Kick-off: wooden gear-driven motor car kit

Our customer is a school-supplies wholesaler who wants a construction kit for lessons on gears. It is a small wooden car that pupils build, then run on a classroom table. The wholesaler reopens the price every year, so this is a cheap product, and nothing in it may tie us to one supplier. Plan for 20,000 kits a year.

What it must do:
- A child sends it off towards the edge of a table. There it must turn back unaided and return to the child, who catches it. Pupils must be able to see and explain how it does so.
- It travels at 0.1 to 0.25 m/s, so that a child can follow it.
- It runs at 3 V from AA cells (IEC LR6, at most 14.5 mm across and 50.5 mm long), which schools stock. Running power is about 0.6 W.

Limits:
- Ready to run, in any position of its moving parts, it fits a storage compartment 160 mm long, 60 mm wide and 70 mm high.
- It weighs at most 150 g with cells.
- It stands a 50 N push straight down from a hand pressing in the cells.
- Pupils of ten and over build it in a double lesson, with a screwdriver and the other hand tools found in an ordinary classroom.
- Use is indoors, on smooth, dry tables. EN 71-1 applies.

We are a maker of teaching aids and simple toys. We have saws, routers, laser cutters, a small press shop, printers and a packing line. Outside firms mould plastics and rubber, turn and bend metal, cast, plate, print circuit boards and assemble electronics. Fasteners, motors and electrical parts come from catalogue suppliers.

Please come back with a layout, a process for each part, and a plain verdict on each point above.

---

**Turning back at the edge**

The edge decides the layout, so I start there. A sensor with a small board would turn the car back, but it adds cost and hides the very thing the lesson should show. A feeler that drops over the edge and throws a reversing switch is visible. But a small slide switch takes around 2 N to throw, and the whole car will weigh about 1.2 N.

The third way is to leave the motor turning one way and change the gearing. The large drive wheels are toothed and always turn so as to pull the car tail first. A pair of smaller toothed wheels sits on a free arm at the nose. Folded under the nose, they mesh with the large wheels, turn the other way and carry the car nose first. At the edge they lose the table and drop. The large wheels land and pull the car back, and the edge draws the arm forward, out of mesh, until it trails. I take this one: it needs no extra electrical part, and a pupil can turn it by hand and see why it works.

**Sizing the arm and teeth**

Module 1 gives teeth about 1.5 mm thick at the pitch line, which a laser can cut in 2.5 mm plywood. With 32 and 20 teeth the wheels measure 34 and 22 mm over the tips and mesh at (32 + 20)/2 = 26 mm.

The arm pivots 36.5 mm ahead of the drive shaft. An arm of 36.5 − 26 = 10.5 mm would just reach the mesh lying straight back. The small wheels would then reach only 11 mm below the shaft against the large wheels' 17, so the large ones would stay on the table. At 19 mm the folded axle hangs 12.9 mm below the nose's centreline, and the large wheels clear the table by 5.7 mm.

The rod between the small wheels has to pass under the nose, so the nose is only 10 mm high there. That leaves 12.9 − 1 − 5 = 6.9 mm between rod and wood.

The mesh is also the arm's stop. The car's weight closes it with about 0.3 N, so the roots are cut 1.5 mm below the pitch circle instead of the usual 1.25. The tips then stay clear of the roots when the flanks touch.

The small wheel's size hardly changes the speed. One turn of the drive gives 2π × 11 × 1.6 = 111 mm out and 2π × 17 = 107 mm back.

**Motor and grip**

A bare motor would need a reduction of about 48:1 in wooden wheels, on several more shafts. The common yellow TT gearmotor has that ratio, a shaft out of both sides and many makers, which suits yearly price talks. At 3 V it turns at 100 rpm unloaded, or 0.18 m/s either way. It is rated at 10 N mm and stalls at 40 N mm.

I estimate the centre of mass 30 mm behind the drive shaft. With the rear axle 59 mm back, the drive wheels carry 1.2 × 29/59 = 0.6 N on the way home. At a friction of 0.5 they can ask for 0.5 × 0.6 × 17 = 5 N mm. The wheels therefore slip before the motor stalls, which spares motor and teeth. If a child holds one wheel, the force in the mesh is 40/16 = 2.5 N, which bends a tooth to less than 5 MPa.

**Where the cells go**

Two AA cells in series give 3 V and weigh 46 g. A second pair for longer running would bring the car to about 166 g, over the limit. Behind the motor, a 58 mm holder would make the car about 177 mm long. Set across the car, it measures 60.5 mm over its switch. Stacked cells would stand about 75 mm high. So the cells lie side by side, lengthwise, on a deck above the motor. A bought holder with a knife switch on its rear wall saves a separate switch. Two foam tape pads hold it. They are 2 mm thick, so it clears the 1 mm heads of the deck screws.

**Wooden pieces**

The frame is two side plates, two cross pieces and a deck in 2.5 mm plywood. Two M3 screws clamp the plates on the gearbox, which sets their 18.8 mm spacing. The cross pieces are shut in by their tabs. The deck drops over four tabs, and its two screws cut into notches in the plates' top edges.

All the wood is laser cut. A punching die could split the fine teeth, and it would have to be paid for again at every change. The laser asks only for flat parts, and for slots 0.2 mm wider than the sheet.

Each toothed wheel is two discs, because one sheet is too thin to hold a screw's thread. The inner large disc fits the flats of the motor shaft. The outer one lies on the shaft's end under a washer-head screw. In mesh, the small and large wheels overlap by 3.9 mm of their 5 mm width.

**Rods, collars and rear wheels**

The two front rods are 2 mm C45 steel wire and the rear axle is 3 mm, all cut, chamfered and nickel plated. They run in holes 0.3 mm wider. Grooves and clips would need turning and a tool to fit them. Moulded HDPE collars with a 1.9 mm bore push on by hand, though I estimate 60 N for that, which pupils must try. HDPE takes the stretch of 5 %, or 8 % at the tightest limits, where a stiffer plastic such as ABS could crack. The collars have no stop, so the pupil sets them against a strip of card.

The rear wheels only roll. Their moulded HDPE hubs have blind 2.9 mm bores, so the axle's ends stop on the floors. That sets 0.4 mm of play a side without a gauge and covers the rod's ends. Moulded natural rubber tyres stretch over a bead on the rim.

**Leads and order of building**

The two leads leave the holder's front, drop over the deck's edge and run back beneath it. They pass under the motor's strap, which takes light pulls off the solder tabs. A window in each side plate gives room for the strap, and one of the two gives access to the tabs.

The order is:
1. Gearmotor and cross pieces between the plates, then the M3 screws and the deck.
2. Large wheels, rear axle, arm and small wheels.
3. Holder and cells. The leads come ready soldered to the motor, so the holder hangs by them ahead of the deck until this step.

Cells change by hand, and each drive wheel comes off with one screw.

**Verdicts**

- Turning back: to be tested. The small wheels leave the table with the drive shaft about 23 mm inside the edge. I expect it to get within 5 to 9 mm.
- Visible working: met for seeing, as the toothed wheels and the arm's links are outside the frame. Whether pupils can explain it is to be tested.
- Speed: to be tested. Even at 10 N mm the motor should keep about three quarters of its free speed, or 0.13 to 0.14 m/s.
- Supply: 3 V met. The largest LR6 cells fit the holder as drawn: two take 29 of 29.2 mm across, and 53.9 − 50.5 = 3.4 mm is left for the spring. Power is 3 V × 0.2 A = 0.6 W, to be measured.
- Size: met with the holder as drawn. With side plates 21 mm high above the shaft, a switch blade left standing upright would miss the height by about 1 mm, at 71 mm. The plates therefore end at 18 mm under the deck, for 71 − 3 = 68 mm. That leaves the leads 18 − 11.25 = 6.75 mm above the gearbox. The blades of other makers' holders must still be measured. With the blade on either stop, the car is 60 mm high with the arm folded. Length and width are met: about 138 of 160 mm with the arm straight out, and 50 of 60 mm with all play taken up.
- Mass: met by estimate, at 120 of 150 g.
- 50 N push: to be tested. With all of it 10 mm from the rear end of one cell, one tyre carries about 31 N, 9 mm outside the plate. That would bend a 2 mm axle to 31 × 9/0.785 = 355 MPa, close to the yield of plain C45. Hard-drawn wire stands more, but the hub's HDPE bore would be near its yield too. The rear axle is therefore 3 mm thick, for 31 × 9/2.65 = 105 MPa, and presses on the hub's bore a third less. With the arm folded, a push 10 mm from a cell's front end closes one mesh with about 11 N. The wooden teeth must still be worked out for that; if they are too weak, the arm needs a stop of its own.
- Building: met on tools: a cross-head screwdriver, with fingers or pliers on the two nuts. A teacher would otherwise have to solder two joints, so an outside electronics firm solders them before packing, which adds to the price. The time is to be tested, and so are the pushes onto the rods: 60 N for a collar and probably more for a hub, whose bore is longer.
- EN 71-1: to be tested. At 40 and 50 mm, the front rods' bare ends would stand about 2 mm out of their collars. The rods are therefore 35 and 45 mm long, and their ends lie 0.3 and 0.5 mm inside. The collars' places follow the plywood, so ends and grip must be checked with the thinnest and thickest sheets.
- Supply base: met but for the holder, which stays open until a second maker's blade is found to suit the height. Bought parts are common types, and the moulds can move.
- Price and volume: not costed. Quotes, and laser time for 15 × 20,000 = 300,000 wooden pieces a year, must be worked out before release.

Some weak spots remain. Nothing turns the car at the opposite edge, so the child must catch it. Wooden teeth grip a smooth table poorly, and the car will climb only 1 to 2 mm. Whether they grip well enough to draw the arm out at the edge is open; if not, the cells must move forward. One need is missed: without a fuse, a short could heat cells and leads enough to burn a child. A resettable one must go into a lead right at the holder. It must carry the 0.5 A of a stalled motor and yet spare the holder, which is rated at 1 A. Its rating is still to be worked out, and so is a place out of reach of fingers, as it gets hot when it trips. A collar loses perhaps half its grip with time. Aged collars must be pulled to check this; if they slip off, the rod ends need a knurl.

The model that follows does not yet have the fuse. That holds up its release, because a child could be hurt without it.

design.py (build123d, millimetres) builds the pieces and their assembly, and ends with product, the parts list, where each made piece names the folder of its shop programs. Its other words: bodies: what moves as one, the first standing still; joins: how the copies of a body hold; joints: a tree, each at 0 in the pose drawn; holds_by: the pair that keeps a setting, or hand, or load; lifted: off the floor for this move; stops: copies that meet at the end of a range; loops: pins that close a linkage; couples: gears, screws, belts and cables; followers: pushed along until they touch; rolls: how it runs on the floor; cables: drawn only; order: each copy with the way it comes from, and how far; show: about six seconds of the product at work; along: threaded on before the wire is fixed; pushed: stays until it is moved on; bends: pressed aside as the other moves; edge: stands at a table's edge; yearly: how many are made in a year; spec: the ratings, loads, sizes and flows of such a product; drives: what moves each axis; tolerances: datums, sizes and fits that matter, by piece. Part 1 of 2:

FILE: design.py
import math

from build123d import *


# Body sizes count from the middle of the drive shaft: x across, y rearward, z up along the side plates.

# Plywood
PLY = 2.5
SLOT = PLY + 0.2  # width of a slot
TAB_PLAY = 0.2  # a slot is so much longer than its tab
PILOT = 1.8  # in both discs of a wheel: one sheet alone is too thin for a screw's thread
SCREW_PLAY = 0.2  # of a deck or shaft screw in the piece under its head
RUNNING_HOLE = 2.3  # for the 2 mm rods
END_PLAY = 0.2  # at each face of the arm that turns past another; its collars are slid along the plain rods by hand until it swings freely
REAR_PLAY = 0.4  # on each side of the rear axle, with both hubs pressed home

# Side plate
GAP = 18.8  # between the side plates: the thickness of the TT gearbox
NOSE_TIP, NOSE_ROOT, NOSE_H, NOSE_R = -40, -15.5, 10, 2
TOP, BOTTOM, TAIL = 18, -12, 71  # so low that the car stays under 70 with the switch blade upright
BONNET = [(-9, 10.9), (9, TOP)]  # ends of the arc from the nose's slope up to the deck
CHIN = (-7, BOTTOM)  # where the slope under the nose ends
TAIL_R = 2  # lower rear corner
PIVOT_Y = -36.5
REAR_Y, REAR_Z = 59, -8
WINDOW_REAR, WINDOW_H = 52, 12
WINDOW_FRONT = 27
SHAFT_HOLE, PIP_HOLE, BOLT_HOLE = 8, 4.5, 3.4
NOTCH_W, NOTCH_DEPTH = 1.6, 5.5  # takes the deck screw; its end is round

# Cross pieces and deck
FRONT_CROSS_Y, FRONT_CROSS_W, FRONT_TAB = -26.3, 11, 6
REAR_CROSS_Y, REAR_CROSS_H, REAR_TAB = 67.7, 24, 15
REAR_CROSS_Z = (TOP + BOTTOM) / 2
DECK_Y, DECK_L, DECK_W, DECK_R = 37, 58, 31, 4
DECK_TAB, DECK_TAB_PITCH = 11, 32

# Arm: the reversing gear. The motor always turns the large wheels tail first. With the arm folded under, the car stands on the
# small wheels, which the large ones turn the other way at 32 : 20, and runs nose first. At the table's edge the small wheels drop,
# the large ones land and pull the car back, and the edge draws the arm out of mesh; it then trails, as drawn.
LINK_PITCH, LINK_L, LINK_W, LINK_R = 19, 26, 10, 3

# Toothed wheels: involute, 20 degrees
MODULE, LARGE_TEETH, SMALL_TEETH = 1, 32, 20
WHEEL_BACKLASH = 0.05  # off each wheel's teeth
WHEEL_DEDENDUM = 1.5  # in modules. The mesh is the arm's stop: the car's weight closes it with 0.3 N, flank on flank, and the tips stay 0.35 off the roots
LARGE_SCREW_CIRCLE, SMALL_SCREW_CIRCLE = 19, 11
LARGE_SCREW_ANGLE, SMALL_SCREW_ANGLE = 45, 100
FLAT_PLAY = 0.2  # of the inner disc on the shaft

# Rods and collars
ROD_D, SHORT_ROD, LONG_ROD, ROD_CHAMFER = 2, 35, 45, 0.3  # both end just inside their collars
AXLE_D, AXLE_L, AXLE_HOLE = 3, 40, 3.3  # the rear axle bears most of the push on the cells
PRESS_BORE, HUB_BORE = 1.9, 2.9  # on the front rods and on the rear axle
PRESS_LIMITS = (-0.05, 0.04)  # of either bore: the widest one still grips the thinnest rod
COLLAR_D, COLLAR_L, LEAD_IN = 5.2, 3, 0.3
SPACER_D, SPACER_L = 6, 3
SPACER_BORE = 3.2  # slides on the rear axle

# Rear wheel
TYRE_D, TYRE_W, SHOULDER_R = 23, 8, 1.2
GROOVES, GROOVE_PITCH, GROOVE_W, GROOVE_DEPTH = 3, 1.7, 0.4, 0.15  # tread
RIM_D, RIM_WALL, DISH_DEPTH, WEB = 17, 1.1, 2.2, 1.2
BEAD_H, BEAD_W, BEAD_CREST = 0.5, 2.6, 0.9  # keeps the tyre on
TYRE_STRETCH = 0.4  # the tyre's bore is moulded so much smaller than the rim
BOSS_D, BOSS_OUT, WEB_R = 5.2, 1.6, 0.4
CAP_D, CAP_H, STUDS, STUD_CIRCLE, STUD_D = 3, 0.4, 5, 6.4, 1.2
DRAFT = 1

# Screws
SCREW_D, POINT = 2.3, 0.6
SCREW_PITCH = 0.4  # of a tapping screw, in diameters
HEAD_D, HEAD_H, WASHER_HEAD_D, WASHER_HEAD_T = 3.8, 1, 5, 0.4
DECK_SCREW_L, SHAFT_SCREW_L = 7, 8
DISC_SCREW_L = 4.5  # the point ends inside the inner disc, clear of the arm link, even in sheets 0.2 under size
BOLT_D, BOLT_L, BOLT_HEAD_D, BOLT_HEAD_H, NUT_AF, NUT_H = 3, 28, 5.6, 2.4, 5.5, 2.4

# TT gearmotor, to the sizes of that type: shaft 5.4 with flats 3.7, two 3 mm holes 17.5 apart and 20.5 behind it
CASE_H, CASE_FRONT, CASE_REAR, CASE_R, CASE_WALL = 22.5, -11.4, 25, 4.5, 1.2
CRADLE_REAR, CRADLE_T = 36.2, 17
LUG_TIP, LUG_H, LUG_T, LUG_HOLE = -16.4, 5.2, 2.7, 2.6
SHAFT_D, SHAFT_FLATS, SHAFT_L, SHAFT_BORE, SHAFT_BORE_DEPTH = 5.4, 3.7, 36.8, 1.8, 7
MOUNT_Y, MOUNT_PITCH, MOUNT_HOLE = 20.5, 17.5, 3
PIP_Y, PIP_D, PIP_H = 11, 4, 2
CASE_SCREW_Y, CASE_SCREW_PITCH, CASE_SCREW_D, CASE_SCREW_L = 22.7, 11.4, 2, 14
CASE_SCREW_HEAD, CASE_SCREW_SUNK, CASE_BOSS_D = 3.4, 2, 4.7
PEGS = [(-8.2, 8.1), (7, 9.6)]  # each above and below the middle
PEG_D, PEG_H = 1.4, 2
HOOK_Y, HOOK_L, HOOK_W, HOOK_H = 30, 2, 3.6, 1.6
STRAP_W, STRAP_T = 6.4, 0.8
BEARING_PLAY = 0.1  # on the diameter
GEAR_MODULE, GEAR_BACKLASH, GEAR_SHIFT = 0.5, 0.08, 0.3
PINION_Z, CROWN_Z, CROWN_PINION_Z = 8, 26, 9  # teeth
SECOND_Z, SECOND_PINION_Z, THIRD_Z, THIRD_PINION_Z, OUTPUT_Z = 36, 17, 28, 14, 31  # teeth
PIN_Y = GEAR_MODULE * (OUTPUT_Z + THIRD_PINION_Z) / 2
PIN_D, PIN_L = 2, 18
CROWN_X, CROWN_WEB = -4.4, 1.4  # where each gear's wheel begins across the case
SECOND_X, THIRD_X, OUTPUT_X, GEAR_FACE = -1, 2.9, 5.2, 2
PINION_Y, PINION_L = 16.8, 4.6
CAN_D, CAN_FLATS, CAN_L, CAN_WALL, END_CAP_L = 20, 15, 20, 0.6, 5  # size 130 motor
FRONT_BUSH_D, FRONT_BUSH_L, REAR_BUSH_D, REAR_BUSH_L = 6, 1.6, 9.6, 2.2
MOTOR_SHAFT_D, SLEEVE_D, SLEEVE_L, CAP_WALL = 2, 3, 2, 1.5
ROTOR_D, STACK_Y, STACK_L, MAGNET_BORE, MAGNET_L, MAGNET_W = 12.6, 30, 9, 13.4, 13, 11
POLES, POLE_W, SHOE_T, CORE_D, COIL_T, COIL_H = 3, 1.6, 1, 4, 1.7, 2.6
COMMUTATOR_D, COMMUTATOR_Y, COMMUTATOR_L = 3.6, 43.5, 4.5
BAR_T, BAR_GAP, RISER_D, RISER_W, HUB_FLANGE_D, HUB_FLANGE_T = 0.3, 16, 6.8, 1.4, 4.8, 0.8  # three bars on an insulating hub; gap in degrees
COIL_WIRE, ROTOR_ANGLE = 0.3, 30  # as the rotor stands, each brush lies on one bar
BRUSH_T, BRUSH_W, TAB_Z, TAB_L = 0.2, 1.6, 5, 4

# Battery holder for two IEC LR6 (AA) cells
CELL_D, CELL_L, CELL_NUB_D, CELL_NUB_H, CELL_PITCH, CELL_Z = 14.3, 50.3, 5.1, 1.2, 14.8, 8.4
CRIMP_Y, CRIMP_R, CRIMP_DEPTH = 3.5, 0.8, 0.25  # the groove round a cell, from its shoulder
MINUS_D, MINUS_RING, MINUS_RING_DEPTH = 9, 0.7, 0.3  # the minus pole and the seal round it
HOLDER_Y, HOLDER_L, HOLDER_W, HOLDER_H, HOLDER_R = 9.4, 58, 31.6, 13.6, 4.5
END_WALL, HOLDER_FLOOR, SIDE_H = 1.5, 1.2, 5.2
CLIP_L, CLIP_PITCH, CLIP_TIP, CLIP_REACH = 14.5, 30.5, 0.4, 43  # reach: degrees above the cell's middle
RECESS_D, RECESS_DEPTH = 8.6, 0.4
KEYHOLE_X, KEYHOLE_Z, KEYHOLE_D, KEYHOLE_SLOT, KEYHOLE_TOP = 2.5, 3.4, 3.6, 1.5, 6.2
EYELET_D, EYELET_BORE, STAR_D, STAR_T, PETALS, PETAL_W = 2.6, 1.8, 5.2, 0.5, 6, 1.4
EYELET_HEAD_D, EYELET_HEAD_H = 5, 0.5
TAG_T, TAG_W, TAG_Z = 0.3, 2, 4.4  # a solder tag ends behind its keyhole
SPRING_WIRE, SPRING_BASE_D, SPRING_TIP_D, SPRING_TURNS = 0.6, 9, 4, 3  # 9 long when free, and drawn as the cell presses it
BLADE_L, BLADE_W, BLADE_T, BLADE_LIP = 17.5, 4.6, 0.6, 1.4  # the knife switch, open
BLADE_GAP, BLADE_PRESS = 0.5, 0.2  # the contact lifts the blade by this much
STOP_PITCH = 12  # between the blade's two stops
PAD_L, PAD_W, PAD_T, PAD_PITCH = 20, 24, 2, 25  # one ahead of the deck screws and one behind
LEAD_D = 1.3

# What follows from these
SIDE_X = GAP / 2 + PLY  # outer face of a side plate
LINK_X = SIDE_X + END_PLAY
SMALL_X = LINK_X + PLY + END_PLAY
FRONT_COLLAR_X = SMALL_X + 2 * PLY + END_PLAY
HUB_X = SIDE_X + REAR_PLAY + SPACER_L + BOSS_OUT
HUB_BORE_DEPTH = AXLE_L / 2 - (HUB_X - BOSS_OUT)  # the axle's end stops on the bore's floor, which is left thick to bear the push
LARGE_R, SMALL_R = MODULE * (LARGE_TEETH + 2) / 2, MODULE * (SMALL_TEETH + 2) / 2
HOLDER_Z = TOP + PLY + PAD_T
CAP_Y = CASE_REAR + CAN_L
MOTOR_REAR = CAP_Y + END_CAP_L
BRUSH_Y = COMMUTATOR_Y + COMMUTATOR_L - BRUSH_W
CONTACT = END_WALL + TAG_T + EYELET_HEAD_H  # a plus end lies so far inside the holder
SPRING_L = HOLDER_L - CONTACT - CELL_L - END_WALL
LEAN = math.degrees(math.asin((TYRE_D / 2 - LARGE_R) / math.hypot(REAR_Y, REAR_Z)) - math.atan2(REAR_Z, REAR_Y))  # nose down, on the floor
DROOP = math.degrees(math.asin((LARGE_R + PIVOT_Y * math.sin(math.radians(LEAN)) - SMALL_R) / LINK_PITCH)) - LEAN  # of the arm, below the nose's line
FRONT_Y, FRONT_Z = PIVOT_Y - LINK_PITCH * math.cos(math.radians(DROOP)), -LINK_PITCH * math.sin(math.radians(DROOP))
MESH = MODULE * (LARGE_TEETH + SMALL_TEETH) / 2
FOLD = math.degrees(math.acos((MESH ** 2 - PIVOT_Y ** 2 - LINK_PITCH ** 2) / (-2 * PIVOT_Y * LINK_PITCH)))  # of the arm in mesh, from the nose's line
ARM_RANGE = (round(DROOP - FOLD, 1), round(DROOP + FOLD, 1))  # from full mesh under the nose to full mesh over it
UP = (Align.CENTER, Align.CENTER, Align.MIN)
DOWN = (Align.CENTER, Align.CENTER, Align.MAX)
ONWARD = (Align.MIN, Align.CENTER, Align.MIN)


def polar(r, degrees):
    return r * math.cos(math.radians(degrees)), r * math.sin(math.radians(degrees))


def gear_outline(module, teeth, backlash, shift=0, dedendum=1.25):
    """A gear with rounded tips, and a tooth on +x."""
    pressure = math.radians(20)
    pitch = module * teeth / 2
    base, root, tip = pitch * math.cos(pressure), pitch + module * (shift - dedendum), pitch + module * (shift + 1)
    start, end = max(base, root), tip - 0.12 * module

    def half(r):
        roll = math.acos(min(base / r, 1))
        thick = module * (math.pi / 2 + 2 * shift * math.tan(pressure)) - backlash
        return math.degrees(thick / (2 * pitch) + math.tan(pressure) - pressure - math.tan(roll) + roll)

    step, flank = 360 / teeth, (start, (start + end) / 2, end)  # a flank is the arc through three points of its involute
    with BuildSketch() as gear:
        with BuildLine():
            for a in (k * step for k in range(teeth)):
                for side in (-1, 1):
                    ThreePointArc(*[polar(r, a + side * half(r)) for r in flank])
                    if start > root:
                        Line(polar(root, a + side * half(start)), polar(start, a + side * half(start)))
                ThreePointArc(polar(end, a - half(end)), polar(tip, a), polar(end, a + half(end)))
                ThreePointArc(polar(root, a + half(start)), polar(root, a + step / 2), polar(root, a + step - half(start)))
        make_face()
    return gear.sketch


def two_flats(d, flats):
    with BuildSketch() as section:
        Circle(d / 2)
        Rectangle(d + 1, flats, mode=Mode.INTERSECT)
    return section.sketch


# ---------------------------------------------------------------- plywood

def make_side_plate():
    with BuildPart() as plate:
        with BuildSketch() as outline:
            with BuildLine():
                Polyline(BONNET[-1], (TAIL, TOP), (TAIL, BOTTOM), CHIN, (NOSE_ROOT, -NOSE_H / 2), (NOSE_TIP, -NOSE_H / 2), (NOSE_TIP, NOSE_H / 2), (NOSE_ROOT, NOSE_H / 2))
                slope = Line((NOSE_ROOT, NOSE_H / 2), BONNET[0])
                TangentArc(BONNET[0], BONNET[-1], tangent=slope % 1)
            make_face()
            fillet(outline.vertices().group_by(Axis.X)[0], NOSE_R)
            fillet(outline.vertices().group_by(Axis.X)[-1].sort_by(Axis.Y)[0], TAIL_R)
            with Locations((DECK_Y, TOP)):
                with GridLocations(DECK_TAB_PITCH, 0, 2, 1):
                    Rectangle(DECK_TAB, 2 * PLY)
                SlotOverall(2 * NOTCH_DEPTH, NOTCH_W, rotation=90, mode=Mode.SUBTRACT)
            with Locations(((WINDOW_FRONT + WINDOW_REAR) / 2, 0)):  # room for the motor's strap and tabs
                Rectangle(WINDOW_REAR - WINDOW_FRONT, WINDOW_H, mode=Mode.SUBTRACT)
            with Locations((FRONT_CROSS_Y, 0)):
                Rectangle(FRONT_TAB + TAB_PLAY, SLOT, mode=Mode.SUBTRACT)
            with Locations((REAR_CROSS_Y, REAR_CROSS_Z)):
                Rectangle(SLOT, REAR_TAB + TAB_PLAY, mode=Mode.SUBTRACT)
        extrude(amount=PLY)
        Hole(SHAFT_HOLE / 2)
        with Locations((PIP_Y, 0)):
            Hole(PIP_HOLE / 2)
        with Locations((MOUNT_Y, MOUNT_PITCH / 2), (MOUNT_Y, -MOUNT_PITCH / 2)):
            Hole(BOLT_HOLE / 2)
        with Locations((REAR_Y, REAR_Z)):
            Hole(AXLE_HOLE / 2)
        with Locations((PIVOT_Y, 0)):
            Hole(RUNNING_HOLE / 2)
    return plate.part


def cross_piece(width, tab):
    with BuildPart() as piece:
        with BuildSketch():
            Rectangle(GAP, width)
            Rectangle(GAP + 2 * PLY, tab)
        extrude(amount=PLY)
    return piece.part


def make_front_cross_piece():
    return cross_piece(FRONT_CROSS_W, FRONT_TAB)


def make_rear_cross_piece():
    return cross_piece(REAR_CROSS_H, REAR_TAB)


def make_deck():
    with BuildPart() as deck:
        with BuildSketch():
            RectangleRounded(DECK_W, DECK_L, DECK_R)
            with GridLocations(GAP + PLY, DECK_TAB_PITCH, 2, 2):
                Rectangle(SLOT, DECK_TAB + TAB_PLAY, mode=Mode.SUBTRACT)
        extrude(amount=PLY)
        with GridLocations(GAP + PLY, 0, 2, 1):
            Hole((SCREW_D + SCREW_PLAY) / 2)
    return deck.part


def make_arm_link():
    with BuildPart() as link:
        with BuildSketch():
            RectangleRounded(LINK_L, LINK_W, LINK_R)
        extrude(amount=PLY)
        with GridLocations(LINK_PITCH, 0, 2, 1):
            Hole(RUNNING_HOLE / 2)
    return link.part


def toothed_disc(teeth, screw_circle, centre, flats=None):
    with BuildPart() as disc:
        extrude(gear_outline(MODULE, teeth, WHEEL_BACKLASH, dedendum=WHEEL_DEDENDUM), amount=PLY)
        with PolarLocations(screw_circle / 2, 2):
            Hole(PILOT / 2)
        if flats:
            extrude(two_flats(centre, flats), amount=PLY, mode=Mode.SUBTRACT)
        else:
            Hole(centre / 2)
    return disc.part


def make_large_inner_disc():
    return toothed_disc(LARGE_TEETH, LARGE_SCREW_CIRCLE, SHAFT_D + FLAT_PLAY, SHAFT_FLATS + FLAT_PLAY)  # fits the TT shaft


def make_large_outer_disc():
    return toothed_disc(LARGE_TEETH, LARGE_SCREW_CIRCLE, SCREW_D + SCREW_PLAY)


def make_small_disc():
    return toothed_disc(SMALL_TEETH, SMALL_SCREW_CIRCLE, RUNNING_HOLE)


# ---------------------------------------------------------------- rods, collars, rear wheels, tape

def rod(d, length):
    with BuildPart() as bar:
        Cylinder(d / 2, length)
        chamfer(bar.edges().filter_by(GeomType.CIRCLE), ROD_CHAMFER)
    return bar.part


def make_short_rod():
    return rod(ROD_D, SHORT_ROD)


def make_long_rod():
    return rod(ROD_D, LONG_ROD)


def make_rear_axle():
    return rod(AXLE_D, AXLE_L)


def make_collar():
    with BuildPart() as collar:
        Cylinder(COLLAR_D / 2, COLLAR_L, align=UP)
        Hole(PRESS_BORE / 2)
        chamfer(collar.edges().filter_by(GeomType.CIRCLE), LEAD_IN)
    return collar.part


def make_spacer():
    with BuildPart() as spacer:
        Cylinder(SPACER_D / 2, SPACER_L, align=UP)
        Hole(SPACER_BORE / 2)
        chamfer(spacer.edges().filter_by(GeomType.CIRCLE), LEAD_IN)
    return spacer.part


def rim_seat():
    """The seat of the tyre, from the wheel's inner face to its outer one: it falls away from the bead to both sides."""
    r, mid, fall = RIM_D / 2, TYRE_W / 2, (TYRE_W - BEAD_W) / 2 * math.tan(math.radians(DRAFT))
    return [(r, 0), (r + fall, mid - BEAD_W / 2), (r + BEAD_H, mid - BEAD_CREST / 2), (r + BEAD_H, mid + BEAD_CREST / 2), (r + fall, mid + BEAD_W / 2), (r, TYRE_W)]


def make_rear_hub():
    inside, slope, floor = RIM_D / 2 - RIM_WALL, math.tan(math.radians(DRAFT)), TYRE_W - DISH_DEPTH
    web = floor - WEB
    with BuildPart() as hub:
        with BuildSketch(Plane.XZ) as section:
            Polygon((0, -BOSS_OUT), (BOSS_D / 2, -BOSS_OUT), (BOSS_D / 2 + (web + BOSS_OUT) * slope, web), (inside - web * slope, web), (inside, 0),
                    *rim_seat(), (inside, TYRE_W), (inside - DISH_DEPTH * slope, floor), (0, floor), align=None)
            fillet([v for v in section.vertices() if v.X > 0 and min(abs(v.Y - web), abs(v.Y - floor)) < 0.01 and v.X < inside], WEB_R)
        revolve(axis=Axis.Z)
        fillet(hub.edges().filter_by(GeomType.CIRCLE).group_by(Axis.Z)[-1], LEAD_IN)
        with Locations((0, 0, floor)):
            Cone(CAP_D / 2, CAP_D / 2 - CAP_H, CAP_H, align=UP)
            with PolarLocations(STUD_CIRCLE / 2, STUDS):
                Cone(STUD_D / 2, STUD_D / 3, CAP_H, align=UP)
        with Locations(Location((0, 0, -BOSS_OUT), (180, 0, 0))):
            CounterSinkHole(HUB_BORE / 2, HUB_BORE / 2 + LEAD_IN, HUB_BORE_DEPTH, 90)
    return hub.part


def make_tyre():
    with BuildPart() as tyre:
        with BuildSketch(Plane.XZ) as section:
            Polygon((TYRE_D / 2, 0), (TYRE_D / 2, TYRE_W), *[(r - TYRE_STRETCH / 2, z) for r, z in rim_seat()[::-1]], align=None)
            fillet(section.vertices().group_by(Axis.X)[-1], SHOULDER_R)
            with Locations((TYRE_D / 2, TYRE_W / 2)), GridLocations(0, GROOVE_PITCH, 1, GROOVES):
                Rectangle(2 * GROOVE_DEPTH, GROOVE_W, mode=Mode.SUBTRACT)
        revolve(axis=Axis.Z)
    return tyre.part


def make_tape_pad():
    with BuildPart() as pad:
        with BuildSketch():
            RectangleRounded(PAD_W, PAD_L, 1)
        extrude(amount=PAD_T)
    return pad.part


# ---------------------------------------------------------------- screws and cells, bought

def cross_head_screw(d, length, head_d, head_h, point):
    with BuildPart() as screw:
        Cylinder(head_d / 2, head_h, align=UP)
        fillet(screw.edges().sort_by(Axis.Z)[-1], 0.6 * head_h)
        Cylinder(d / 2, length - point, align=DOWN)
        with Locations((0, 0, -length)):
            Cone(max(d / 2 - point, 0.3), d / 2, point, align=UP)
        for plane in (Plane.XZ, Plane.YZ):
            with BuildSketch(plane):
                Polygon((-0.3 * head_d, head_h), (-0.3, 0.1), (0.3, 0.1), (0.3 * head_d, head_h), align=None)
            extrude(amount=0.12 * d, both=True, mode=Mode.SUBTRACT)
    return screw.part


def make_disc_screw():
    return cross_head_screw(SCREW_D, DISC_SCREW_L, HEAD_D, HEAD_H, POINT)


def make_deck_screw():
    return cross_head_screw(SCREW_D, DECK_SCREW_L, HEAD_D, HEAD_H, POINT)


def make_shaft_screw():
    with BuildPart() as screw:
        with Locations((0, 0, WASHER_HEAD_T)):
            add(cross_head_screw(SCREW_D, SHAFT_SCREW_L + WASHER_HEAD_T, HEAD_D, HEAD_H, POINT))
        Cylinder(WASHER_HEAD_D / 2, WASHER_HEAD_T, align=UP)
    return screw.part


def make_motor_bolt():
    return cross_head_screw(BOLT_D, BOLT_L, BOLT_HEAD_D, BOLT_HEAD_H, 0.35)


def make_nut():
    with BuildPart() as nut:
        with BuildSketch():
            RegularPolygon(NUT_AF / 2, 6, major_radius=False)
        extrude(amount=NUT_H)
        with BuildSketch(Plane.XZ):
            Polygon((BOLT_D / 2, 0), (NUT_AF / 2, 0), (NUT_AF / 2 + 0.6, 0.45), (NUT_AF / 2 + 0.6, NUT_H - 0.45), (NUT_AF / 2, NUT_H), (BOLT_D / 2, NUT_H), align=None)
        revolve(axis=Axis.Z, mode=Mode.INTERSECT)
    return nut.part


def make_cell():
    with BuildPart() as cell:
        Cylinder(CELL_D / 2, CELL_L - CELL_NUB_H, align=UP)
        fillet(cell.edges().filter_by(GeomType.CIRCLE), 0.5)
        Cylinder(CELL_NUB_D / 2, CELL_L, align=UP)
        with BuildSketch(Plane.XZ):
            with Locations((CELL_D / 2 + CRIMP_R - CRIMP_DEPTH, CELL_L - CELL_NUB_H - CRIMP_Y)):
                Circle(CRIMP_R)
            with Locations(((MINUS_D + MINUS_RING) / 2, 0)):
                Rectangle(MINUS_RING, 2 * MINUS_RING_DEPTH)
        revolve(axis=Axis.Z, mode=Mode.SUBTRACT)
    return cell.part


# ---------------------------------------------------------------- gearmotor, bought
# Its pieces lie with x from the output shaft toward the motor and z along the output shaft.

def case_half(side):
    """What the two halves share; side is the way from the seam to its outer wall."""
    seam = Plane.XY if side > 0 else Plane.XY.rotated((180, 0, 0))
    length, depth = CASE_REAR - CASE_FRONT, GAP / 2 - CASE_WALL
    with BuildPart() as half:
        with BuildSketch(seam) as outline:
            with Locations((CASE_FRONT + length / 2, 0)):
                Rectangle(length, CASE_H)
            fillet(outline.vertices().group_by(Axis.X)[0], CASE_R)
        extrude(amount=GAP / 2)
        chamfer(half.faces().sort_by(Axis((0, 0, 0), (0, 0, side)))[-1].edges(), 0.3)
        with BuildSketch(seam):  # the gear room, less the bosses
            offset(outline.sketch_local, -CASE_WALL)
            for y, z, d in [(MOUNT_Y, MOUNT_PITCH / 2, CASE_BOSS_D), (CASE_SCREW_Y, CASE_SCREW_PITCH / 2, CASE_BOSS_D), *[(y, z, 2 * PEG_D) for y, z in PEGS]]:
                with Locations((y, z), (y, -z)):
                    Circle(d / 2, mode=Mode.SUBTRACT)
        extrude(amount=depth, mode=Mode.SUBTRACT)
        with Locations(seam):
            with Locations((CASE_REAR, 0)):
                Box(CRADLE_REAR - CASE_REAR, CASE_H, CRADLE_T / 2, align=ONWARD)
            with Locations((HOOK_Y, 0, CRADLE_T / 2)):
                Box(HOOK_L, HOOK_W, HOOK_H, align=UP)
        extrude(Plane(origin=(CASE_REAR, 0, 0), x_dir=(0, 1, 0), z_dir=(1, 0, 0)) * two_flats(CAN_D, CAN_FLATS), amount=CAN_L, mode=Mode.SUBTRACT)
        with Locations((CASE_REAR, 0)):
            Cylinder(FRONT_BUSH_D / 2, 4 * CASE_WALL, rotation=(0, 90, 0), mode=Mode.SUBTRACT)
        with Locations((MOUNT_Y, MOUNT_PITCH / 2), (MOUNT_Y, -MOUNT_PITCH / 2)):
            Hole(MOUNT_HOLE / 2)
    return half.part


def make_case_base():
    with BuildPart() as base:
        add(case_half(-1))
        with Locations((LUG_TIP, 0, -LUG_T)):
            Box(CASE_FRONT - LUG_TIP, LUG_H, LUG_T, align=ONWARD)
        fillet(base.edges().filter_by(Axis.Z).group_by(Axis.X)[0], 0.8)
        with Locations(((LUG_TIP + CASE_FRONT) / 2, 0)):
            Hole(LUG_HOLE / 2)
        with Locations((0, 0, -GAP / 2)):  # bearing of the shaft, on which the second gear lies
            Cylinder(SHAFT_D / 2 + 1, GAP / 2 + SECOND_X - BEARING_PLAY, align=UP)
        Hole((SHAFT_D + BEARING_PLAY) / 2)
        with Locations((PIP_Y, 0, -GAP / 2)):  # locating pip
            Cylinder(PIP_D / 2, PIP_H, align=DOWN)
        with Locations((PIN_Y, 0, -GAP / 2)):  # post of the gear pin
            Cylinder(PIN_D, GAP / 2 + CROWN_X - BEARING_PLAY, align=UP)
        with Locations((PIN_Y, 0)):
            Cylinder(PIN_D / 2, PIN_L, mode=Mode.SUBTRACT)
        with Locations(*[(y, s * z) for y, z in PEGS for s in (1, -1)]):
            Cylinder(PEG_D / 2, PEG_H, align=UP)
        with Locations((CASE_SCREW_Y, CASE_SCREW_PITCH / 2), (CASE_SCREW_Y, -CASE_SCREW_PITCH / 2)):
            Cylinder(0.4 * CASE_SCREW_D, GAP / 2 - CASE_WALL, align=DOWN, mode=Mode.SUBTRACT)
    return base.part


def make_case_lid():
    with BuildPart() as lid:
        add(case_half(1))
        Hole((SHAFT_D + BEARING_PLAY) / 2)
        with Locations((PIN_Y, 0)):
            Cylinder(PIN_D / 2, PIN_L, mode=Mode.SUBTRACT)
        with Locations(*[(y, s * z) for y, z in PEGS for s in (1, -1)]):
            Cylinder(PEG_D / 2, PEG_H + 0.5, align=UP, mode=Mode.SUBTRACT)
        with Locations((CASE_SCREW_Y, CASE_SCREW_PITCH / 2, GAP / 2), (CASE_SCREW_Y, -CASE_SCREW_PITCH / 2, GAP / 2)):
            CounterBoreHole(CASE_SCREW_D / 2 + BEARING_PLAY, CASE_SCREW_HEAD / 2 + BEARING_PLAY, CASE_SCREW_SUNK)
    return lid.part


def make_case_screw():
    return cross_head_screw(CASE_SCREW_D, CASE_SCREW_L, CASE_SCREW_HEAD, HEAD_H, POINT)


def make_gear_pin():
    return rod(PIN_D, PIN_L)


def gear_teeth(teeth, shift, at):
    return Plane.XY.offset(at) * gear_outline(GEAR_MODULE, teeth, GEAR_BACKLASH, shift)


def make_output_shaft():
    with BuildPart() as shaft:
        extrude(two_flats(SHAFT_D, SHAFT_FLATS), amount=SHAFT_L / 2, both=True)
        Cylinder(SHAFT_D / 2, GAP + 1)
        extrude(gear_teeth(OUTPUT_Z, -GEAR_SHIFT, OUTPUT_X), amount=GEAR_FACE)
        with Locations((0, 0, OUTPUT_X)):  # thrust shoulder
            Cylinder(SHAFT_D / 2 + 1, GAP / 2 - CASE_WALL - OUTPUT_X - BEARING_PLAY, align=UP)
        with Locations((0, 0, SHAFT_L / 2), (0, 0, -SHAFT_L / 2)):
            Cylinder(SHAFT_BORE / 2, 2 * SHAFT_BORE_DEPTH, mode=Mode.SUBTRACT)
    return shaft.part


def make_third_gear():
    with BuildPart() as gear:
        extrude(gear_teeth(THIRD_Z, -GEAR_SHIFT, THIRD_X), amount=GEAR_FACE)
        extrude(gear_teeth(THIRD_PINION_Z, GEAR_SHIFT, THIRD_X + GEAR_FACE), amount=GAP / 2 - CASE_WALL - BEARING_PLAY - THIRD_X - GEAR_FACE)
        Hole((PIN_D + BEARING_PLAY) / 2)
    return gear.part


def make_second_gear():
    with BuildPart() as gear:
        extrude(gear_teeth(SECOND_Z, -GEAR_SHIFT, SECOND_X), amount=GEAR_FACE)
        extrude(gear_teeth(SECOND_PINION_Z, GEAR_SHIFT, SECOND_X + GEAR_FACE), amount=OUTPUT_X - BEARING_PLAY - SECOND_X - GEAR_FACE)
        Hole((SHAFT_D + BEARING_PLAY) / 2)
    return gear.part


def make_crown_gear():
    pitch, foot = GEAR_MODULE * CROWN_Z / 2, CROWN_X + CROWN_WEB
    crest = -GEAR_MODULE * (PINION_Z / 2 - 0.8)
    with BuildPart() as tooth:
        with BuildSketch(Plane.YZ.offset(pitch - 0.5)):
            Polygon((-0.5, foot), (0.5, foot), (0.4, crest - 0.7), (0.15, crest), (-0.15, crest), (-0.4, crest - 0.7), align=None)
        extrude(amount=1.1)
    with BuildPart() as gear:
        with Locations((0, 0, CROWN_X)):
            Cylinder(pitch + 0.7, CROWN_WEB, align=UP)
        with PolarLocations(0, CROWN_Z):
            add(tooth.part)
        extrude(gear_teeth(CROWN_PINION_Z, GEAR_SHIFT, foot), amount=THIRD_X - BEARING_PLAY - foot)
        Hole((PIN_D + BEARING_PLAY) / 2)
    return gear.part


def make_motor_strap():
    front, rear = HOOK_Y - HOOK_L - 0.5, MOTOR_REAR + REAR_BUSH_L
    with BuildPart() as strap:
        with BuildSketch(Plane.XZ) as section:
            with Locations((front, 0)):
                Rectangle(rear + STRAP_T - front, CRADLE_T + 2 * STRAP_T, align=(Align.MIN, Align.CENTER))
            fillet(section.vertices().group_by(Axis.X)[-1], 2 + STRAP_T)
            with Locations((rear - CAN_L, 0)):
                RectangleRounded(2 * CAN_L, CRADLE_T, 2, mode=Mode.SUBTRACT)
        extrude(amount=STRAP_W / 2, both=True)
        with Locations((HOOK_Y, 0)):
            Box(HOOK_L, HOOK_W + 0.2, 2 * GAP, mode=Mode.SUBTRACT)
        with Locations((rear, 0)):
            Cylinder(MOTOR_SHAFT_D, 4 * STRAP_T, rotation=(0, 90, 0), mode=Mode.SUBTRACT)
    return strap.part


# The motor's own pieces lie with z along its shaft, counted from the output shaft, and the flats toward y.

def make_motor_can():
    with BuildPart() as can:
        extrude(Plane.XY.offset(CASE_REAR) * two_flats(CAN_D, CAN_FLATS), amount=CAN_L)
        extrude(Plane.XY.offset(CASE_REAR + CAN_WALL) * two_flats(CAN_D - 2 * CAN_WALL, CAN_FLATS - 2 * CAN_WALL), amount=CAN_L, mode=Mode.SUBTRACT)
        with Locations((0, 0, CASE_REAR)):
            Cylinder(FRONT_BUSH_D / 2, FRONT_BUSH_L, align=DOWN)
        Hole((MOTOR_SHAFT_D + BEARING_PLAY) / 2, 2 * MOTOR_REAR)
    return can.part


def make_magnet():
    with BuildPart() as magnet:
        with BuildSketch(Plane.XY.offset(STACK_Y + (STACK_L - MAGNET_L) / 2)):
            Circle(CAN_D / 2 - CAN_WALL)
            Circle(MAGNET_BORE / 2, mode=Mode.SUBTRACT)
            Rectangle(CAN_D, MAGNET_W, align=(Align.MIN, Align.CENTER), mode=Mode.INTERSECT)
        extrude(amount=MAGNET_L)
    return magnet.part


def make_end_cap():
    with BuildPart() as cap:
        extrude(Plane.XY.offset(CAP_Y) * two_flats(CAN_D, CAN_FLATS), amount=END_CAP_L)
        extrude(Plane.XY.offset(CAP_Y) * two_flats(CAN_D - 2 * CAP_WALL, CAN_FLATS - 2 * CAP_WALL), amount=END_CAP_L - CAP_WALL, mode=Mode.SUBTRACT)
        with Locations((0, 0, MOTOR_REAR)):
            Cylinder(REAR_BUSH_D / 2, REAR_BUSH_L, align=UP)
        Hole((MOTOR_SHAFT_D + BEARING_PLAY) / 2, 2 * MOTOR_REAR)
        with Locations((TAB_Z, -CAN_FLATS / 2, BRUSH_Y), (-TAB_Z, -CAN_FLATS / 2, BRUSH_Y)):  # slits for the brushes
            Box(BRUSH_T, 4, BRUSH_W, align=UP, mode=Mode.SUBTRACT)
    return cap.part


def brush(side):
    """A leaf that lies on the commutator, passes the cap's wall and ends in the solder tab."""
    touch, wall, out = COMMUTATOR_D / 2, -CAN_FLATS / 2 + 2, -CAN_FLATS / 2 - 1.4
    inner = [(touch, 2), (touch, -2), (TAB_Z - BRUSH_T / 2, wall), (TAB_Z - BRUSH_T / 2, out)]
    outer = [(TAB_Z + BRUSH_T / 2, out), (TAB_Z + BRUSH_T / 2, wall + 0.1), (touch + BRUSH_T, -1.9), (touch + BRUSH_T, 2)]
    with BuildPart() as leaf:
        with BuildSketch(Plane.XY.offset(BRUSH_Y)):
            Polygon(*[(side * x, y) for x, y in (inner + outer)[::side]], align=None)
        extrude(amount=BRUSH_W)
        with Locations((side * TAB_Z, out, BRUSH_Y)):
            Box(BRUSH_T, 1.2, TAB_L, align=(Align.CENTER, Align.MIN, Align.MIN))
    return leaf.part


def make_plus_brush():
    return brush(1)


def make_minus_brush():
    return brush(-1)


def make_rotor():
    with BuildPart() as rotor:
        with Locations((0, 0, PINION_Y)):
            Cylinder(MOTOR_SHAFT_D / 2, MOTOR_REAR + REAR_BUSH_L + 0.5 - PINION_Y, align=UP)
        with BuildSketch(Plane.XY.offset(STACK_Y)):
            Circle(ROTOR_D / 2)
            Circle(ROTOR_D / 2 - SHOE_T, mode=Mode.SUBTRACT)
            with PolarLocations(ROTOR_D / 2, POLES, start_angle=180 / POLES):
                Rectangle(3 * SHOE_T, POLE_W, mode=Mode.SUBTRACT)
            with PolarLocations(ROTOR_D / 4, POLES):
                Rectangle(ROTOR_D / 2 - SHOE_T, POLE_W)
            Circle(CORE_D / 2)
        extrude(amount=STACK_L)
        with Locations((0, 0, CASE_REAR + CAN_WALL + BEARING_PLAY)):  # thrust sleeve
            Cylinder(SLEEVE_D / 2, SLEEVE_L, align=UP)
    return rotor.part


def make_winding():
    head = STACK_Y + STACK_L + COIL_T / 2
    with BuildPart() as coil:
        with BuildSketch(Plane.YZ.offset(CORE_D / 2)):
            with Locations((0, STACK_Y + STACK_L / 2)):
                RectangleRounded(POLE_W + 2 * COIL_T, STACK_L + 2 * COIL_T, COIL_T)
                Rectangle(POLE_W, STACK_L, mode=Mode.SUBTRACT)
        extrude(amount=COIL_H)
        for side in (1, -1):  # its two ends, soldered to the risers of the bars on either side
            with BuildSketch(Plane.XY.offset(head)), Locations((CORE_D / 2 + COIL_H / 2, side * POLE_W / 2)):
                Circle(COIL_WIRE / 2)
            with BuildSketch(Plane.XY.offset(COMMUTATOR_Y)), Locations(Rot(0, 0, side * 180 / POLES)), Locations((RISER_D / 2 - COIL_WIRE, -side * RISER_W / 4)):
                Circle(COIL_WIRE / 2)
            loft()
    return coil.part


def make_commutator_hub():
    with BuildPart() as hub:
        with Locations((0, 0, COMMUTATOR_Y)):
            Cylinder(COMMUTATOR_D / 2 - BAR_T, COMMUTATOR_L + 0.4, align=UP)
            Cylinder(HUB_FLANGE_D / 2, HUB_FLANGE_T, align=DOWN)
        Hole(MOTOR_SHAFT_D / 2, 2 * MOTOR_REAR)
    return hub.part


def make_commutator_bar():
    with BuildPart() as bar:
        with BuildSketch(Plane.XY.offset(COMMUTATOR_Y)):
            Circle(COMMUTATOR_D / 2)
            Polygon((0, 0), polar(2 * COMMUTATOR_D, (BAR_GAP - 360 / POLES) / 2), polar(2 * COMMUTATOR_D, (360 / POLES - BAR_GAP) / 2), align=None, mode=Mode.INTERSECT)
        extrude(amount=COMMUTATOR_L)
        with Locations((COMMUTATOR_D / 4, 0, COMMUTATOR_Y)):  # riser
            Box(RISER_D / 2 - COMMUTATOR_D / 4, RISER_W, BAR_T, align=ONWARD)
        Hole(COMMUTATOR_D / 2 - BAR_T, 2 * MOTOR_REAR)
    return bar.part


def make_motor_pinion():
    with BuildPart() as pinion:
        extrude(gear_teeth(PINION_Z, 0, PINION_Y), amount=PINION_L)
        Hole(MOTOR_SHAFT_D / 2, 2 * MOTOR_REAR)
    return pinion.part


# ---------------------------------------------------------------- battery holder with knife switch, bought

def make_holder_tray():
    bed = CELL_D / 2 + 0.05
    with BuildPart() as tray:
        with BuildSketch(Plane.XZ) as end:
            Rectangle(HOLDER_W, HOLDER_H, align=(Align.CENTER, Align.MIN))
            fillet(end.vertices().group_by(Axis.Y)[-1], HOLDER_R)
            fillet(end.vertices().group_by(Axis.Y)[0], 0.5)
        extrude(amount=-HOLDER_L)
        with Locations((0, HOLDER_L / 2, SIDE_H)):
            Box(HOLDER_W, HOLDER_L - 2 * END_WALL, HOLDER_H, align=UP, mode=Mode.SUBTRACT)
        with Locations((0, HOLDER_L / 2, HOLDER_FLOOR)):
            Box(CELL_PITCH + 2 * bed, HOLDER_L - 2 * END_WALL, HOLDER_H, align=UP, mode=Mode.SUBTRACT)
            Box(1.2, CLIP_PITCH + CLIP_L, SIDE_H - HOLDER_FLOOR, align=UP)  # rib between the cells
        with BuildPart(mode=Mode.PRIVATE) as clip:
            outer = (HOLDER_W - CELL_PITCH) / 2
            with BuildSketch(Plane.XZ):
                with BuildLine():
                    Polyline((bed, 0), (bed, SIDE_H - CELL_Z), (outer, SIDE_H - CELL_Z), (outer, 0))
                    TangentArc((outer, 0), polar(bed + CLIP_TIP, CLIP_REACH), tangent=(0, 1))
                    Line(polar(bed + CLIP_TIP, CLIP_REACH), polar(bed, CLIP_REACH))
                    CenterArc((0, 0), bed, 0, CLIP_REACH)
                make_face()
            extrude(amount=CLIP_L / 2, both=True)
        for side in (1, -1):
            with Locations(*[Location((side * CELL_PITCH / 2, (HOLDER_L + s * CLIP_PITCH) / 2, CELL_Z), (0, 0, 90 - 90 * side)) for s in (1, -1)]):
                add(clip.part)
        with BuildSketch(Plane.XZ):
            with Locations((0, CELL_Z)), GridLocations(CELL_PITCH, 0, 2, 1):
                Circle(RECESS_D / 2)
        extrude(amount=-RECESS_DEPTH, mode=Mode.SUBTRACT)
        with BuildSketch(Plane.XZ):
            with Locations((0, CELL_Z)), GridLocations(CELL_PITCH, 0, 2, 1):
                Circle(EYELET_D / 2)
        extrude(amount=-HOLDER_L, mode=Mode.SUBTRACT)
        with BuildSketch(Plane.XZ):  # keyholes for the leads
            with Locations((0, KEYHOLE_Z)), GridLocations(2 * KEYHOLE_X, 0, 2, 1):
                Circle(KEYHOLE_D / 2)
            for side in (1, -1):
                with Locations((side * KEYHOLE_X, KEYHOLE_Z)):
                    Rectangle(KEYHOLE_SLOT, KEYHOLE_TOP - KEYHOLE_Z, rotation=side * 20, align=(Align.CENTER, Align.MIN))
        extrude(amount=-END_WALL, mode=Mode.SUBTRACT)
        with Locations((-CELL_PITCH / 2, HOLDER_L, CELL_Z - BLADE_W / 2)), GridLocations(STOP_PITCH, 0, 2, 1):  # stops of the blade
            Box(2, BLADE_GAP + 2 * BLADE_T, END_WALL, align=(Align.CENTER, Align.MIN, Align.MAX))
    return tray.part


def eyelet(outer, wall):
    """A brass eyelet along z through a wall that ends at z = 0, with the part that shows outside it."""
    with BuildPart() as piece:
        add(outer)
        Cylinder(EYELET_D / 2, wall + TAG_T, align=DOWN)
        with Locations((0, 0, -wall - TAG_T)):
            Cylinder(EYELET_HEAD_D / 2, EYELET_HEAD_H, align=DOWN)
        Hole(EYELET_BORE / 2)
    return piece.part


def make_star_eyelet():
    with BuildPart() as star:
        with BuildSketch():
            Circle(EYELET_D / 2 + 0.2)
            with PolarLocations(STAR_D / 4, PETALS):
                RectangleRounded(STAR_D / 2, PETAL_W, 0.3)
        extrude(amount=STAR_T)
    return eyelet(star.part, END_WALL - RECESS_DEPTH)


def make_switch_contact():
    with BuildPart() as dome:
        Cone(EYELET_HEAD_D / 2, EYELET_D / 2, BLADE_GAP + BLADE_PRESS, align=UP)
    return eyelet(dome.part, END_WALL)


def make_switch_rivet():
    with BuildPart() as pivot:
        Cylinder(BLADE_W / 2, BLADE_GAP, align=UP)
        Cylinder(EYELET_D / 2, BLADE_GAP + BLADE_T, align=UP)
        with Locations((0, 0, BLADE_GAP + BLADE_T)):
            Cylinder(BLADE_W / 2 - 0.3, STAR_T, align=UP)
    return eyelet(pivot.part, END_WALL)


def make_switch_blade():
    with BuildPart() as blade:
        with BuildSketch():
            with Locations(((BLADE_L - BLADE_W / 2) / 2, 0)):
                RectangleRounded(BLADE_L + BLADE_W / 2, BLADE_W, BLADE_W / 2 - 0.1)
        extrude(amount=BLADE_T)
        with Locations((BLADE_L / 2, BLADE_W / 2 - BLADE_T / 2, BLADE_T)):  # folded edge for the finger
            Box(BLADE_L / 2 - 2, BLADE_T, BLADE_LIP, align=ONWARD)
        Hole(EYELET_D / 2 + 0.02)
    return blade.part


def make_solder_tag():
    reach = math.hypot(CELL_PITCH / 2 - KEYHOLE_X, CELL_Z - TAG_Z)
    with BuildPart() as tag:
        with BuildSketch():
            Circle(EYELET_HEAD_D / 2)
            with Locations((reach / 2, 0)):
                SlotCenterToCenter(reach, TAG_W)
        extrude(amount=TAG_T)
        Hole(EYELET_D / 2)
    return tag.part


def make_contact_washer():
    with BuildPart() as washer:
        Cylinder(EYELET_HEAD_D / 2, TAG_T, align=UP)
        Hole(EYELET_D / 2)
    return washer.part


def make_cell_spring():
    rise = SPRING_L - TAG_T - SPRING_WIRE
    coil = Helix(rise / SPRING_TURNS, rise, SPRING_BASE_D / 2, center=(0, 0, SPRING_WIRE / 2), cone_angle=-math.degrees(math.atan((SPRING_BASE_D - SPRING_TIP_D) / 2 / rise)))
    with BuildPart() as spring:
        with BuildSketch(Plane(coil @ 0, z_dir=coil % 0)):
            Circle(SPRING_WIRE / 2)
        sweep(path=coil, is_frenet=True)
        with Locations((EYELET_HEAD_D / 2, 0, SPRING_WIRE / 2)):  # the end that the eyelet holds
            Cylinder(SPRING_WIRE / 2 - 0.05, (SPRING_BASE_D - EYELET_HEAD_D) / 2, rotation=(0, 90, 0), align=UP)
    return spring.part


# ---------------------------------------------------------------- places

BODY = Location((0, 0, LARGE_R), (LEAN, 0, 0))
SIDES = (1, -1)  # near, far


def across(x, y, z, angle=0, side=1):
    """On an axis across the car: the piece's z points outward on that side, its x at that angle from the rearward line."""
    return BODY * Location(Plane((side * x, y, z), x_dir=(0, *polar(1, angle)), z_dir=(side, 0, 0)))


def lengthwise(x, y, z, way=1, angle=0):
    """On an axis along the car: the piece's z points rearward (way 1) or forward, its x at that angle from the near side toward up."""
    across_part, up_part = polar(1, angle)
    return BODY * Location(Plane((x, y, z), x_dir=(across_part, 0, up_part), z_dir=(0, way, 0)))


def point(x, y, z):
    return [round(v, 3) for v in (BODY * Location((x, y, z))).position]


def direction(x, y, z):
    return [round(v, 4) for v in (Rot(LEAN, 0, 0) * Location((x, y, z))).position]


def meshing(angle, teeth, other, toward):
    """The angle at which a gear of so many teeth meshes with one that stands at angle and has other teeth; toward: the way from that one to this."""
    return toward + 180 + 180 / teeth - (angle - toward) * other / teeth

DRIVE_ANGLE = LARGE_SCREW_ANGLE - LEAN
THIRD_ANGLE = meshing(DRIVE_ANGLE, THIRD_PINION_Z, OUTPUT_Z, 0)
SECOND_ANGLE = meshing(THIRD_ANGLE, SECOND_PINION_Z, THIRD_Z, 180)
CROWN_ANGLE = meshing(SECOND_ANGLE, CROWN_PINION_Z, SECOND_Z, 0)
PINION_ANGLE = 180 + 180 / PINION_Z - CROWN_ANGLE * CROWN_Z / PINION_Z
LARGE_WHEEL = {s: across(SHAFT_L / 2, 0, 0, DRIVE_ANGLE, s) for s in SIDES}  # between its two discs
SMALL_WHEEL = {s: across(SMALL_X + PLY, FRONT_Y, FRONT_Z, SMALL_SCREW_ANGLE - LEAN, s) for s in SIDES}
GEARBOX, MOTOR = across(0, 0, 0), lengthwise(0, 0, 0, 1, 90)
ARMATURE = MOTOR * Rot(0, 0, ROTOR_ANGLE)
EYE_X, EYE_Z = CELL_PITCH / 2, HOLDER_Z + CELL_Z
INSIDE_FRONT, INSIDE_REAR = HOLDER_Y + END_WALL, HOLDER_Y + HOLDER_L - END_WALL
TAG_ANGLE = math.degrees(math.atan2(CELL_Z - TAG_Z, EYE_X - KEYHOLE_X))

if __name__ == "__main__":
    side_plate, link, collar, short_rod = make_side_plate(), make_arm_link(), make_collar(), make_short_rod()
    large_inner, large_outer, small_disc = make_large_inner_disc(), make_large_outer_disc(), make_small_disc()
    spacer, pad, bar = make_spacer(), make_tape_pad(), make_commutator_bar()
    hub, tyre, cell, bolt, nut = make_rear_hub(), make_tyre(), make_cell(), make_motor_bolt(), make_nut()
    disc_screw, deck_screw, shaft_screw, case_screw = make_disc_screw(), make_deck_screw(), make_shaft_screw(), make_case_screw()
    magnet, winding, star_eyelet, tag, washer, spring = make_magnet(), make_winding(), make_star_eyelet(), make_solder_tag(), make_contact_washer(), make_cell_spring()
    assembly = Compound(children=[
        *[across(x, 0, 0) * side_plate for x in (GAP / 2, -SIDE_X)],  # Side plate
        BODY * Location((0, FRONT_CROSS_Y, -PLY / 2)) * make_front_cross_piece(),  # Front cross piece-1
        lengthwise(0, REAR_CROSS_Y - PLY / 2, REAR_CROSS_Z) * make_rear_cross_piece(),  # Rear cross piece-1
        BODY * Location((0, DECK_Y, TOP)) * make_deck(),  # Deck-1
        *[BODY * Location((s * (GAP + PLY) / 2, DECK_Y, TOP + PLY)) * deck_screw for s in SIDES],  # Deck screw
        *[across(SIDE_X, MOUNT_Y, s * MOUNT_PITCH / 2, 0, -1) * bolt for s in SIDES],  # Motor bolt
        *[across(SIDE_X, MOUNT_Y, s * MOUNT_PITCH / 2) * nut for s in SIDES],  # Nut
        GEARBOX * make_case_base(),  # Case base-1
        GEARBOX * make_case_lid(),  # Case lid-1
        *[across(GAP / 2 - CASE_SCREW_SUNK, CASE_SCREW_Y, s * CASE_SCREW_PITCH / 2) * case_screw for s in SIDES],  # Case screw
        across(0, PIN_Y, 0) * make_gear_pin(),  # Gear pin-1
        across(0, 0, 0, DRIVE_ANGLE) * make_output_shaft(),  # Output shaft-1
        across(0, PIN_Y, 0, THIRD_ANGLE) * make_third_gear(),  # Third gear-1
        across(0, 0, 0, SECOND_ANGLE) * make_second_gear(),  # Second gear-1
        across(0, PIN_Y, 0, CROWN_ANGLE) * make_crown_gear(),  # Crown gear-1
        GEARBOX * make_motor_strap(),  # Motor strap-1
        MOTOR * make_motor_can(),  # Motor can-1
        *[MOTOR * Rot(0, 0, a) * magnet for a in (0, 180)],  # Magnet
        MOTOR * make_end_cap(),  # End cap-1
        MOTOR * make_plus_brush(),  # Plus brush-1
        MOTOR * make_minus_brush(),  # Minus brush-1
        ARMATURE * make_rotor(),  # Rotor-1
        *[ARMATURE * Rot(0, 0, k * 360 / POLES) * winding for k in range(POLES)],  # Winding
        ARMATURE * make_commutator_hub(),  # Commutator hub-1
        *[ARMATURE * Rot(0, 0, (k + 0.5) * 360 / POLES) * bar for k in range(POLES)],  # Commutator bar
        lengthwise(0, 0, 0, 1, PINION_ANGLE) * make_motor_pinion(),  # Motor pinion-1
        *[LARGE_WHEEL[s] * Pos(0, 0, -PLY) * large_inner for s in SIDES],  # Large inner disc
        *[LARGE_WHEEL[s] * large_outer for s in SIDES],  # Large outer disc
        *[LARGE_WHEEL[s] * Pos(0, 0, PLY) * shaft_screw for s in SIDES],  # Shaft screw
        *[LARGE_WHEEL[s] * Pos(k * LARGE_SCREW_CIRCLE / 2, 0, PLY) * disc_screw for s in SIDES for k in (1, -1)],  # Disc screw
        *[SMALL_WHEEL[s] * Pos(k * SMALL_SCREW_CIRCLE / 2, 0, PLY) * disc_screw for s in SIDES for k in (1, -1)],  # Disc screw
        *[SMALL_WHEEL[s] * Pos(0, 0, z) * small_disc for s in SIDES for z in (-PLY, 0)],  # Small disc
        *[across(LINK_X, (PIVOT_Y + FRONT_Y) / 2, FRONT_Z / 2, DROOP, s) * link for s in SIDES],  # Arm link
        across(0, PIVOT_Y, 0) * short_rod,  # Short rod-1
        across(0, REAR_Y, REAR_Z) * make_rear_axle(),  # Rear axle-1
        across(0, FRONT_Y, FRONT_Z) * make_long_rod(),  # Long rod-1
        *[across(SMALL_X, PIVOT_Y, 0, 0, s) * collar for s in SIDES],  # Collar
        *[across(FRONT_COLLAR_X, FRONT_Y, FRONT_Z, 0, s) * collar for s in SIDES],  # Collar
        *[across(SIDE_X + REAR_PLAY, REAR_Y, REAR_Z, 0, s) * spacer for s in SIDES],  # Spacer
        *[across(HUB_X, REAR_Y, REAR_Z, 0, s) * hub for s in SIDES],  # Rear hub
        *[across(HUB_X, REAR_Y, REAR_Z, 0, s) * tyre for s in SIDES],  # Tyre
        *[BODY * Location((0, DECK_Y + s * PAD_PITCH / 2, TOP + PLY)) * pad for s in SIDES],  # Tape pad
        BODY * Location((0, HOLDER_Y, HOLDER_Z)) * make_holder_tray(),  # Holder tray-1
        *[lengthwise(s * EYE_X, HOLDER_Y + RECESS_DEPTH, EYE_Z, -1, 45) * star_eyelet for s in SIDES],  # Star eyelet
        *[lengthwise(s * EYE_X, INSIDE_FRONT, EYE_Z, 1, -90 - s * (90 - TAG_ANGLE)) * tag for s in SIDES],  # Solder tag
        *[lengthwise(s * EYE_X, INSIDE_REAR, EYE_Z, -1) * washer for s in SIDES],  # Contact washer
        lengthwise(EYE_X, INSIDE_FRONT + TAG_T, EYE_Z, 1, 90) * spring,  # Cell spring-1
        lengthwise(-EYE_X, INSIDE_REAR - TAG_T, EYE_Z, -1, 90) * spring,  # Cell spring-2
        lengthwise(EYE_X, HOLDER_Y + HOLDER_L, EYE_Z) * make_switch_contact(),  # Switch contact-1
        lengthwise(-EYE_X, HOLDER_Y + HOLDER_L, EYE_Z) * make_switch_rivet(),  # Switch rivet-1
        lengthwise(-EYE_X, HOLDER_Y + HOLDER_L + BLADE_GAP, EYE_Z, 1, 180) * make_switch_blade(),  # Switch blade-1
        lengthwise(EYE_X, INSIDE_FRONT + SPRING_L, EYE_Z) * cell,  # Cell-1
        lengthwise(-EYE_X, INSIDE_REAR - SPRING_L, EYE_Z, -1) * cell,  # Cell-2
    ])


def copies(name, *numbers):
    return [f"{name}-{n}" for n in numbers]


def lead(finish, way):
    """A lead through points of the body, each with the way it runs there."""
    runs = [Vector(way[min(k + 1, len(way) - 1)]) - Vector(way[max(k - 1, 0)]) for k in range(len(way))]
    return {"d": LEAD_D, "finish": finish, "through": [["frame", point(*p), direction(*run.normalized())] for p, run in zip(way, runs)]}


def plywood(folder):
    return {"folder": folder, "material": "plywood", "finish": "plywood"}


def tapping(name, d, length):
    return {"bought": f"{name} {d} x {length}, cross recess", "material": "steel", "finish": "nickel",
            "threads": [{"male": True, "d": d, "pitch": -round(SCREW_PITCH * d, 1), "from": [0, 0, 0], "to": [0, 0, -length]}]}


def gearmotor(material, finish, grams, **more):
    return {"bought": "TT gear motor with 1:48 gearbox, 3-6 V, 1 A stalled at 6 V, shaft on both sides", "material": material, "finish": finish, "grams": grams, **more}


def holder(material, finish, grams, **more):
    return {"bought": "battery holder 2 x AA with knife switch and leads, 3 V 1 A", "material": material, "finish": finish, "grams": grams, **more}


NEAR, FAR, ABOVE = [1, 0, 0], [-1, 0, 0], direction(0, 0, 1)
OUT = {1: NEAR, 2: FAR}
ROTOR = ["Rotor-1", *copies("Winding", 1, 2, 3), "Commutator hub-1", *copies("Commutator bar", 1, 2, 3), "Motor pinion-1"]
GEARMOTOR = ["Case base-1", "Case lid-1", *copies("Case screw", 1, 2), "Gear pin-1", "Output shaft-1", "Third gear-1", "Second gear-1", "Crown gear-1",
             "Motor strap-1", "Motor can-1", *copies("Magnet", 1, 2), "End cap-1", "Plus brush-1", "Minus brush-1", *ROTOR]
HOLDER = ["Holder tray-1", *[c for n in ("Star eyelet", "Solder tag", "Contact washer", "Cell spring") for c in copies(n, 1, 2)], "Switch contact-1", "Switch rivet-1", "Switch blade-1"]
TAB_X, TAB_END = -CAN_FLATS / 2 - 0.8, BRUSH_Y + TAB_L
STRAP_X = -(CAN_FLATS + CRADLE_T) / 4  # between the motor's flat and its strap, which pinches the leads there
LEAD_Z = HOLDER_Z + TAG_Z
# Each lead: out of its keyhole, over the deck's edge, a slack loop on the gearbox, back under the deck, down the far side of the motor
# and under its strap to its tab. Both stay well ahead of the rear axle.
RED_WAY = [(-KEYHOLE_X, INSIDE_FRONT, LEAD_Z), (-KEYHOLE_X, 7.5, 26.7), (-2.6, 3.6, 24.8), (-3, 0.9, 21.3), (-2.4, 0, 17.8), (0.2, 0, 14.9), (3.8, 1.6, 13.1), (6.6, 5.4, 12.6), (6, 10.2, 12.5),
           (2, 13, 12.5), (-1.5, 15.2, 12.3), (-2.6, 20, 12.2), (-1.5, 27, 12.3), (-1.4, 34, 12.4), (-3.6, 38.6, 11.8), (-7, 40.2, 9.2), (-8.2, 40.6, 5.8), (STRAP_X, 42, 2.9), (STRAP_X, 45, 1.7),
           (STRAP_X, 48.2, 2.6), (TAB_X, TAB_END, TAB_Z)]
BLACK_WAY = [(KEYHOLE_X, INSIDE_FRONT, LEAD_Z), (2.2, 7.8, 26.5), (0.2, 4.8, 24.4), (-1.4, 2.6, 21.2), (-1, 2, 18), (-1.2, 3, 15.2), (-3, 6.4, 12.9), (-3.8, 10.8, 13.9), (-1.2, 13.9, 16),
             (3.2, 15.6, 16.3), (6.4, 19.6, 15.8), (5.6, 25, 15.4), (1, 30.5, 15), (-4, 35, 13.8), (-7.4, 37.6, 10.2), (-8.2, 38.2, 5.8), (STRAP_X, 38.6, 1), (STRAP_X, 40, -2.6),
             (TAB_X, 43, -4.6), (TAB_X, BRUSH_Y, -TAB_Z)]
OUTWARD = 2 * math.pi * SMALL_R * LARGE_TEETH / SMALL_TEETH  # nose first, in one turn of the drive
LANDING = 11.5  # the large wheels come down so far short of the edge


def returned(way):
    """Where the drive and the car stand when the large wheels have pulled it so far back from the edge."""
    return {"drive": round(360 + math.degrees(way / LARGE_R), 1), "roll": round(way - OUTWARD, 1)}


product = {
    "name": "Wooden gear-driven motor car",
    "yearly": 20000,
    "pieces": {
        "Side plate": plywood("side_plate"),
        "Front cross piece": plywood("front_cross_piece"),
        "Rear cross piece": plywood("rear_cross_piece"),
        "Deck": plywood("deck"),
        "Arm link": plywood("arm_link"),
        "Large inner disc": plywood("large_inner_disc"),
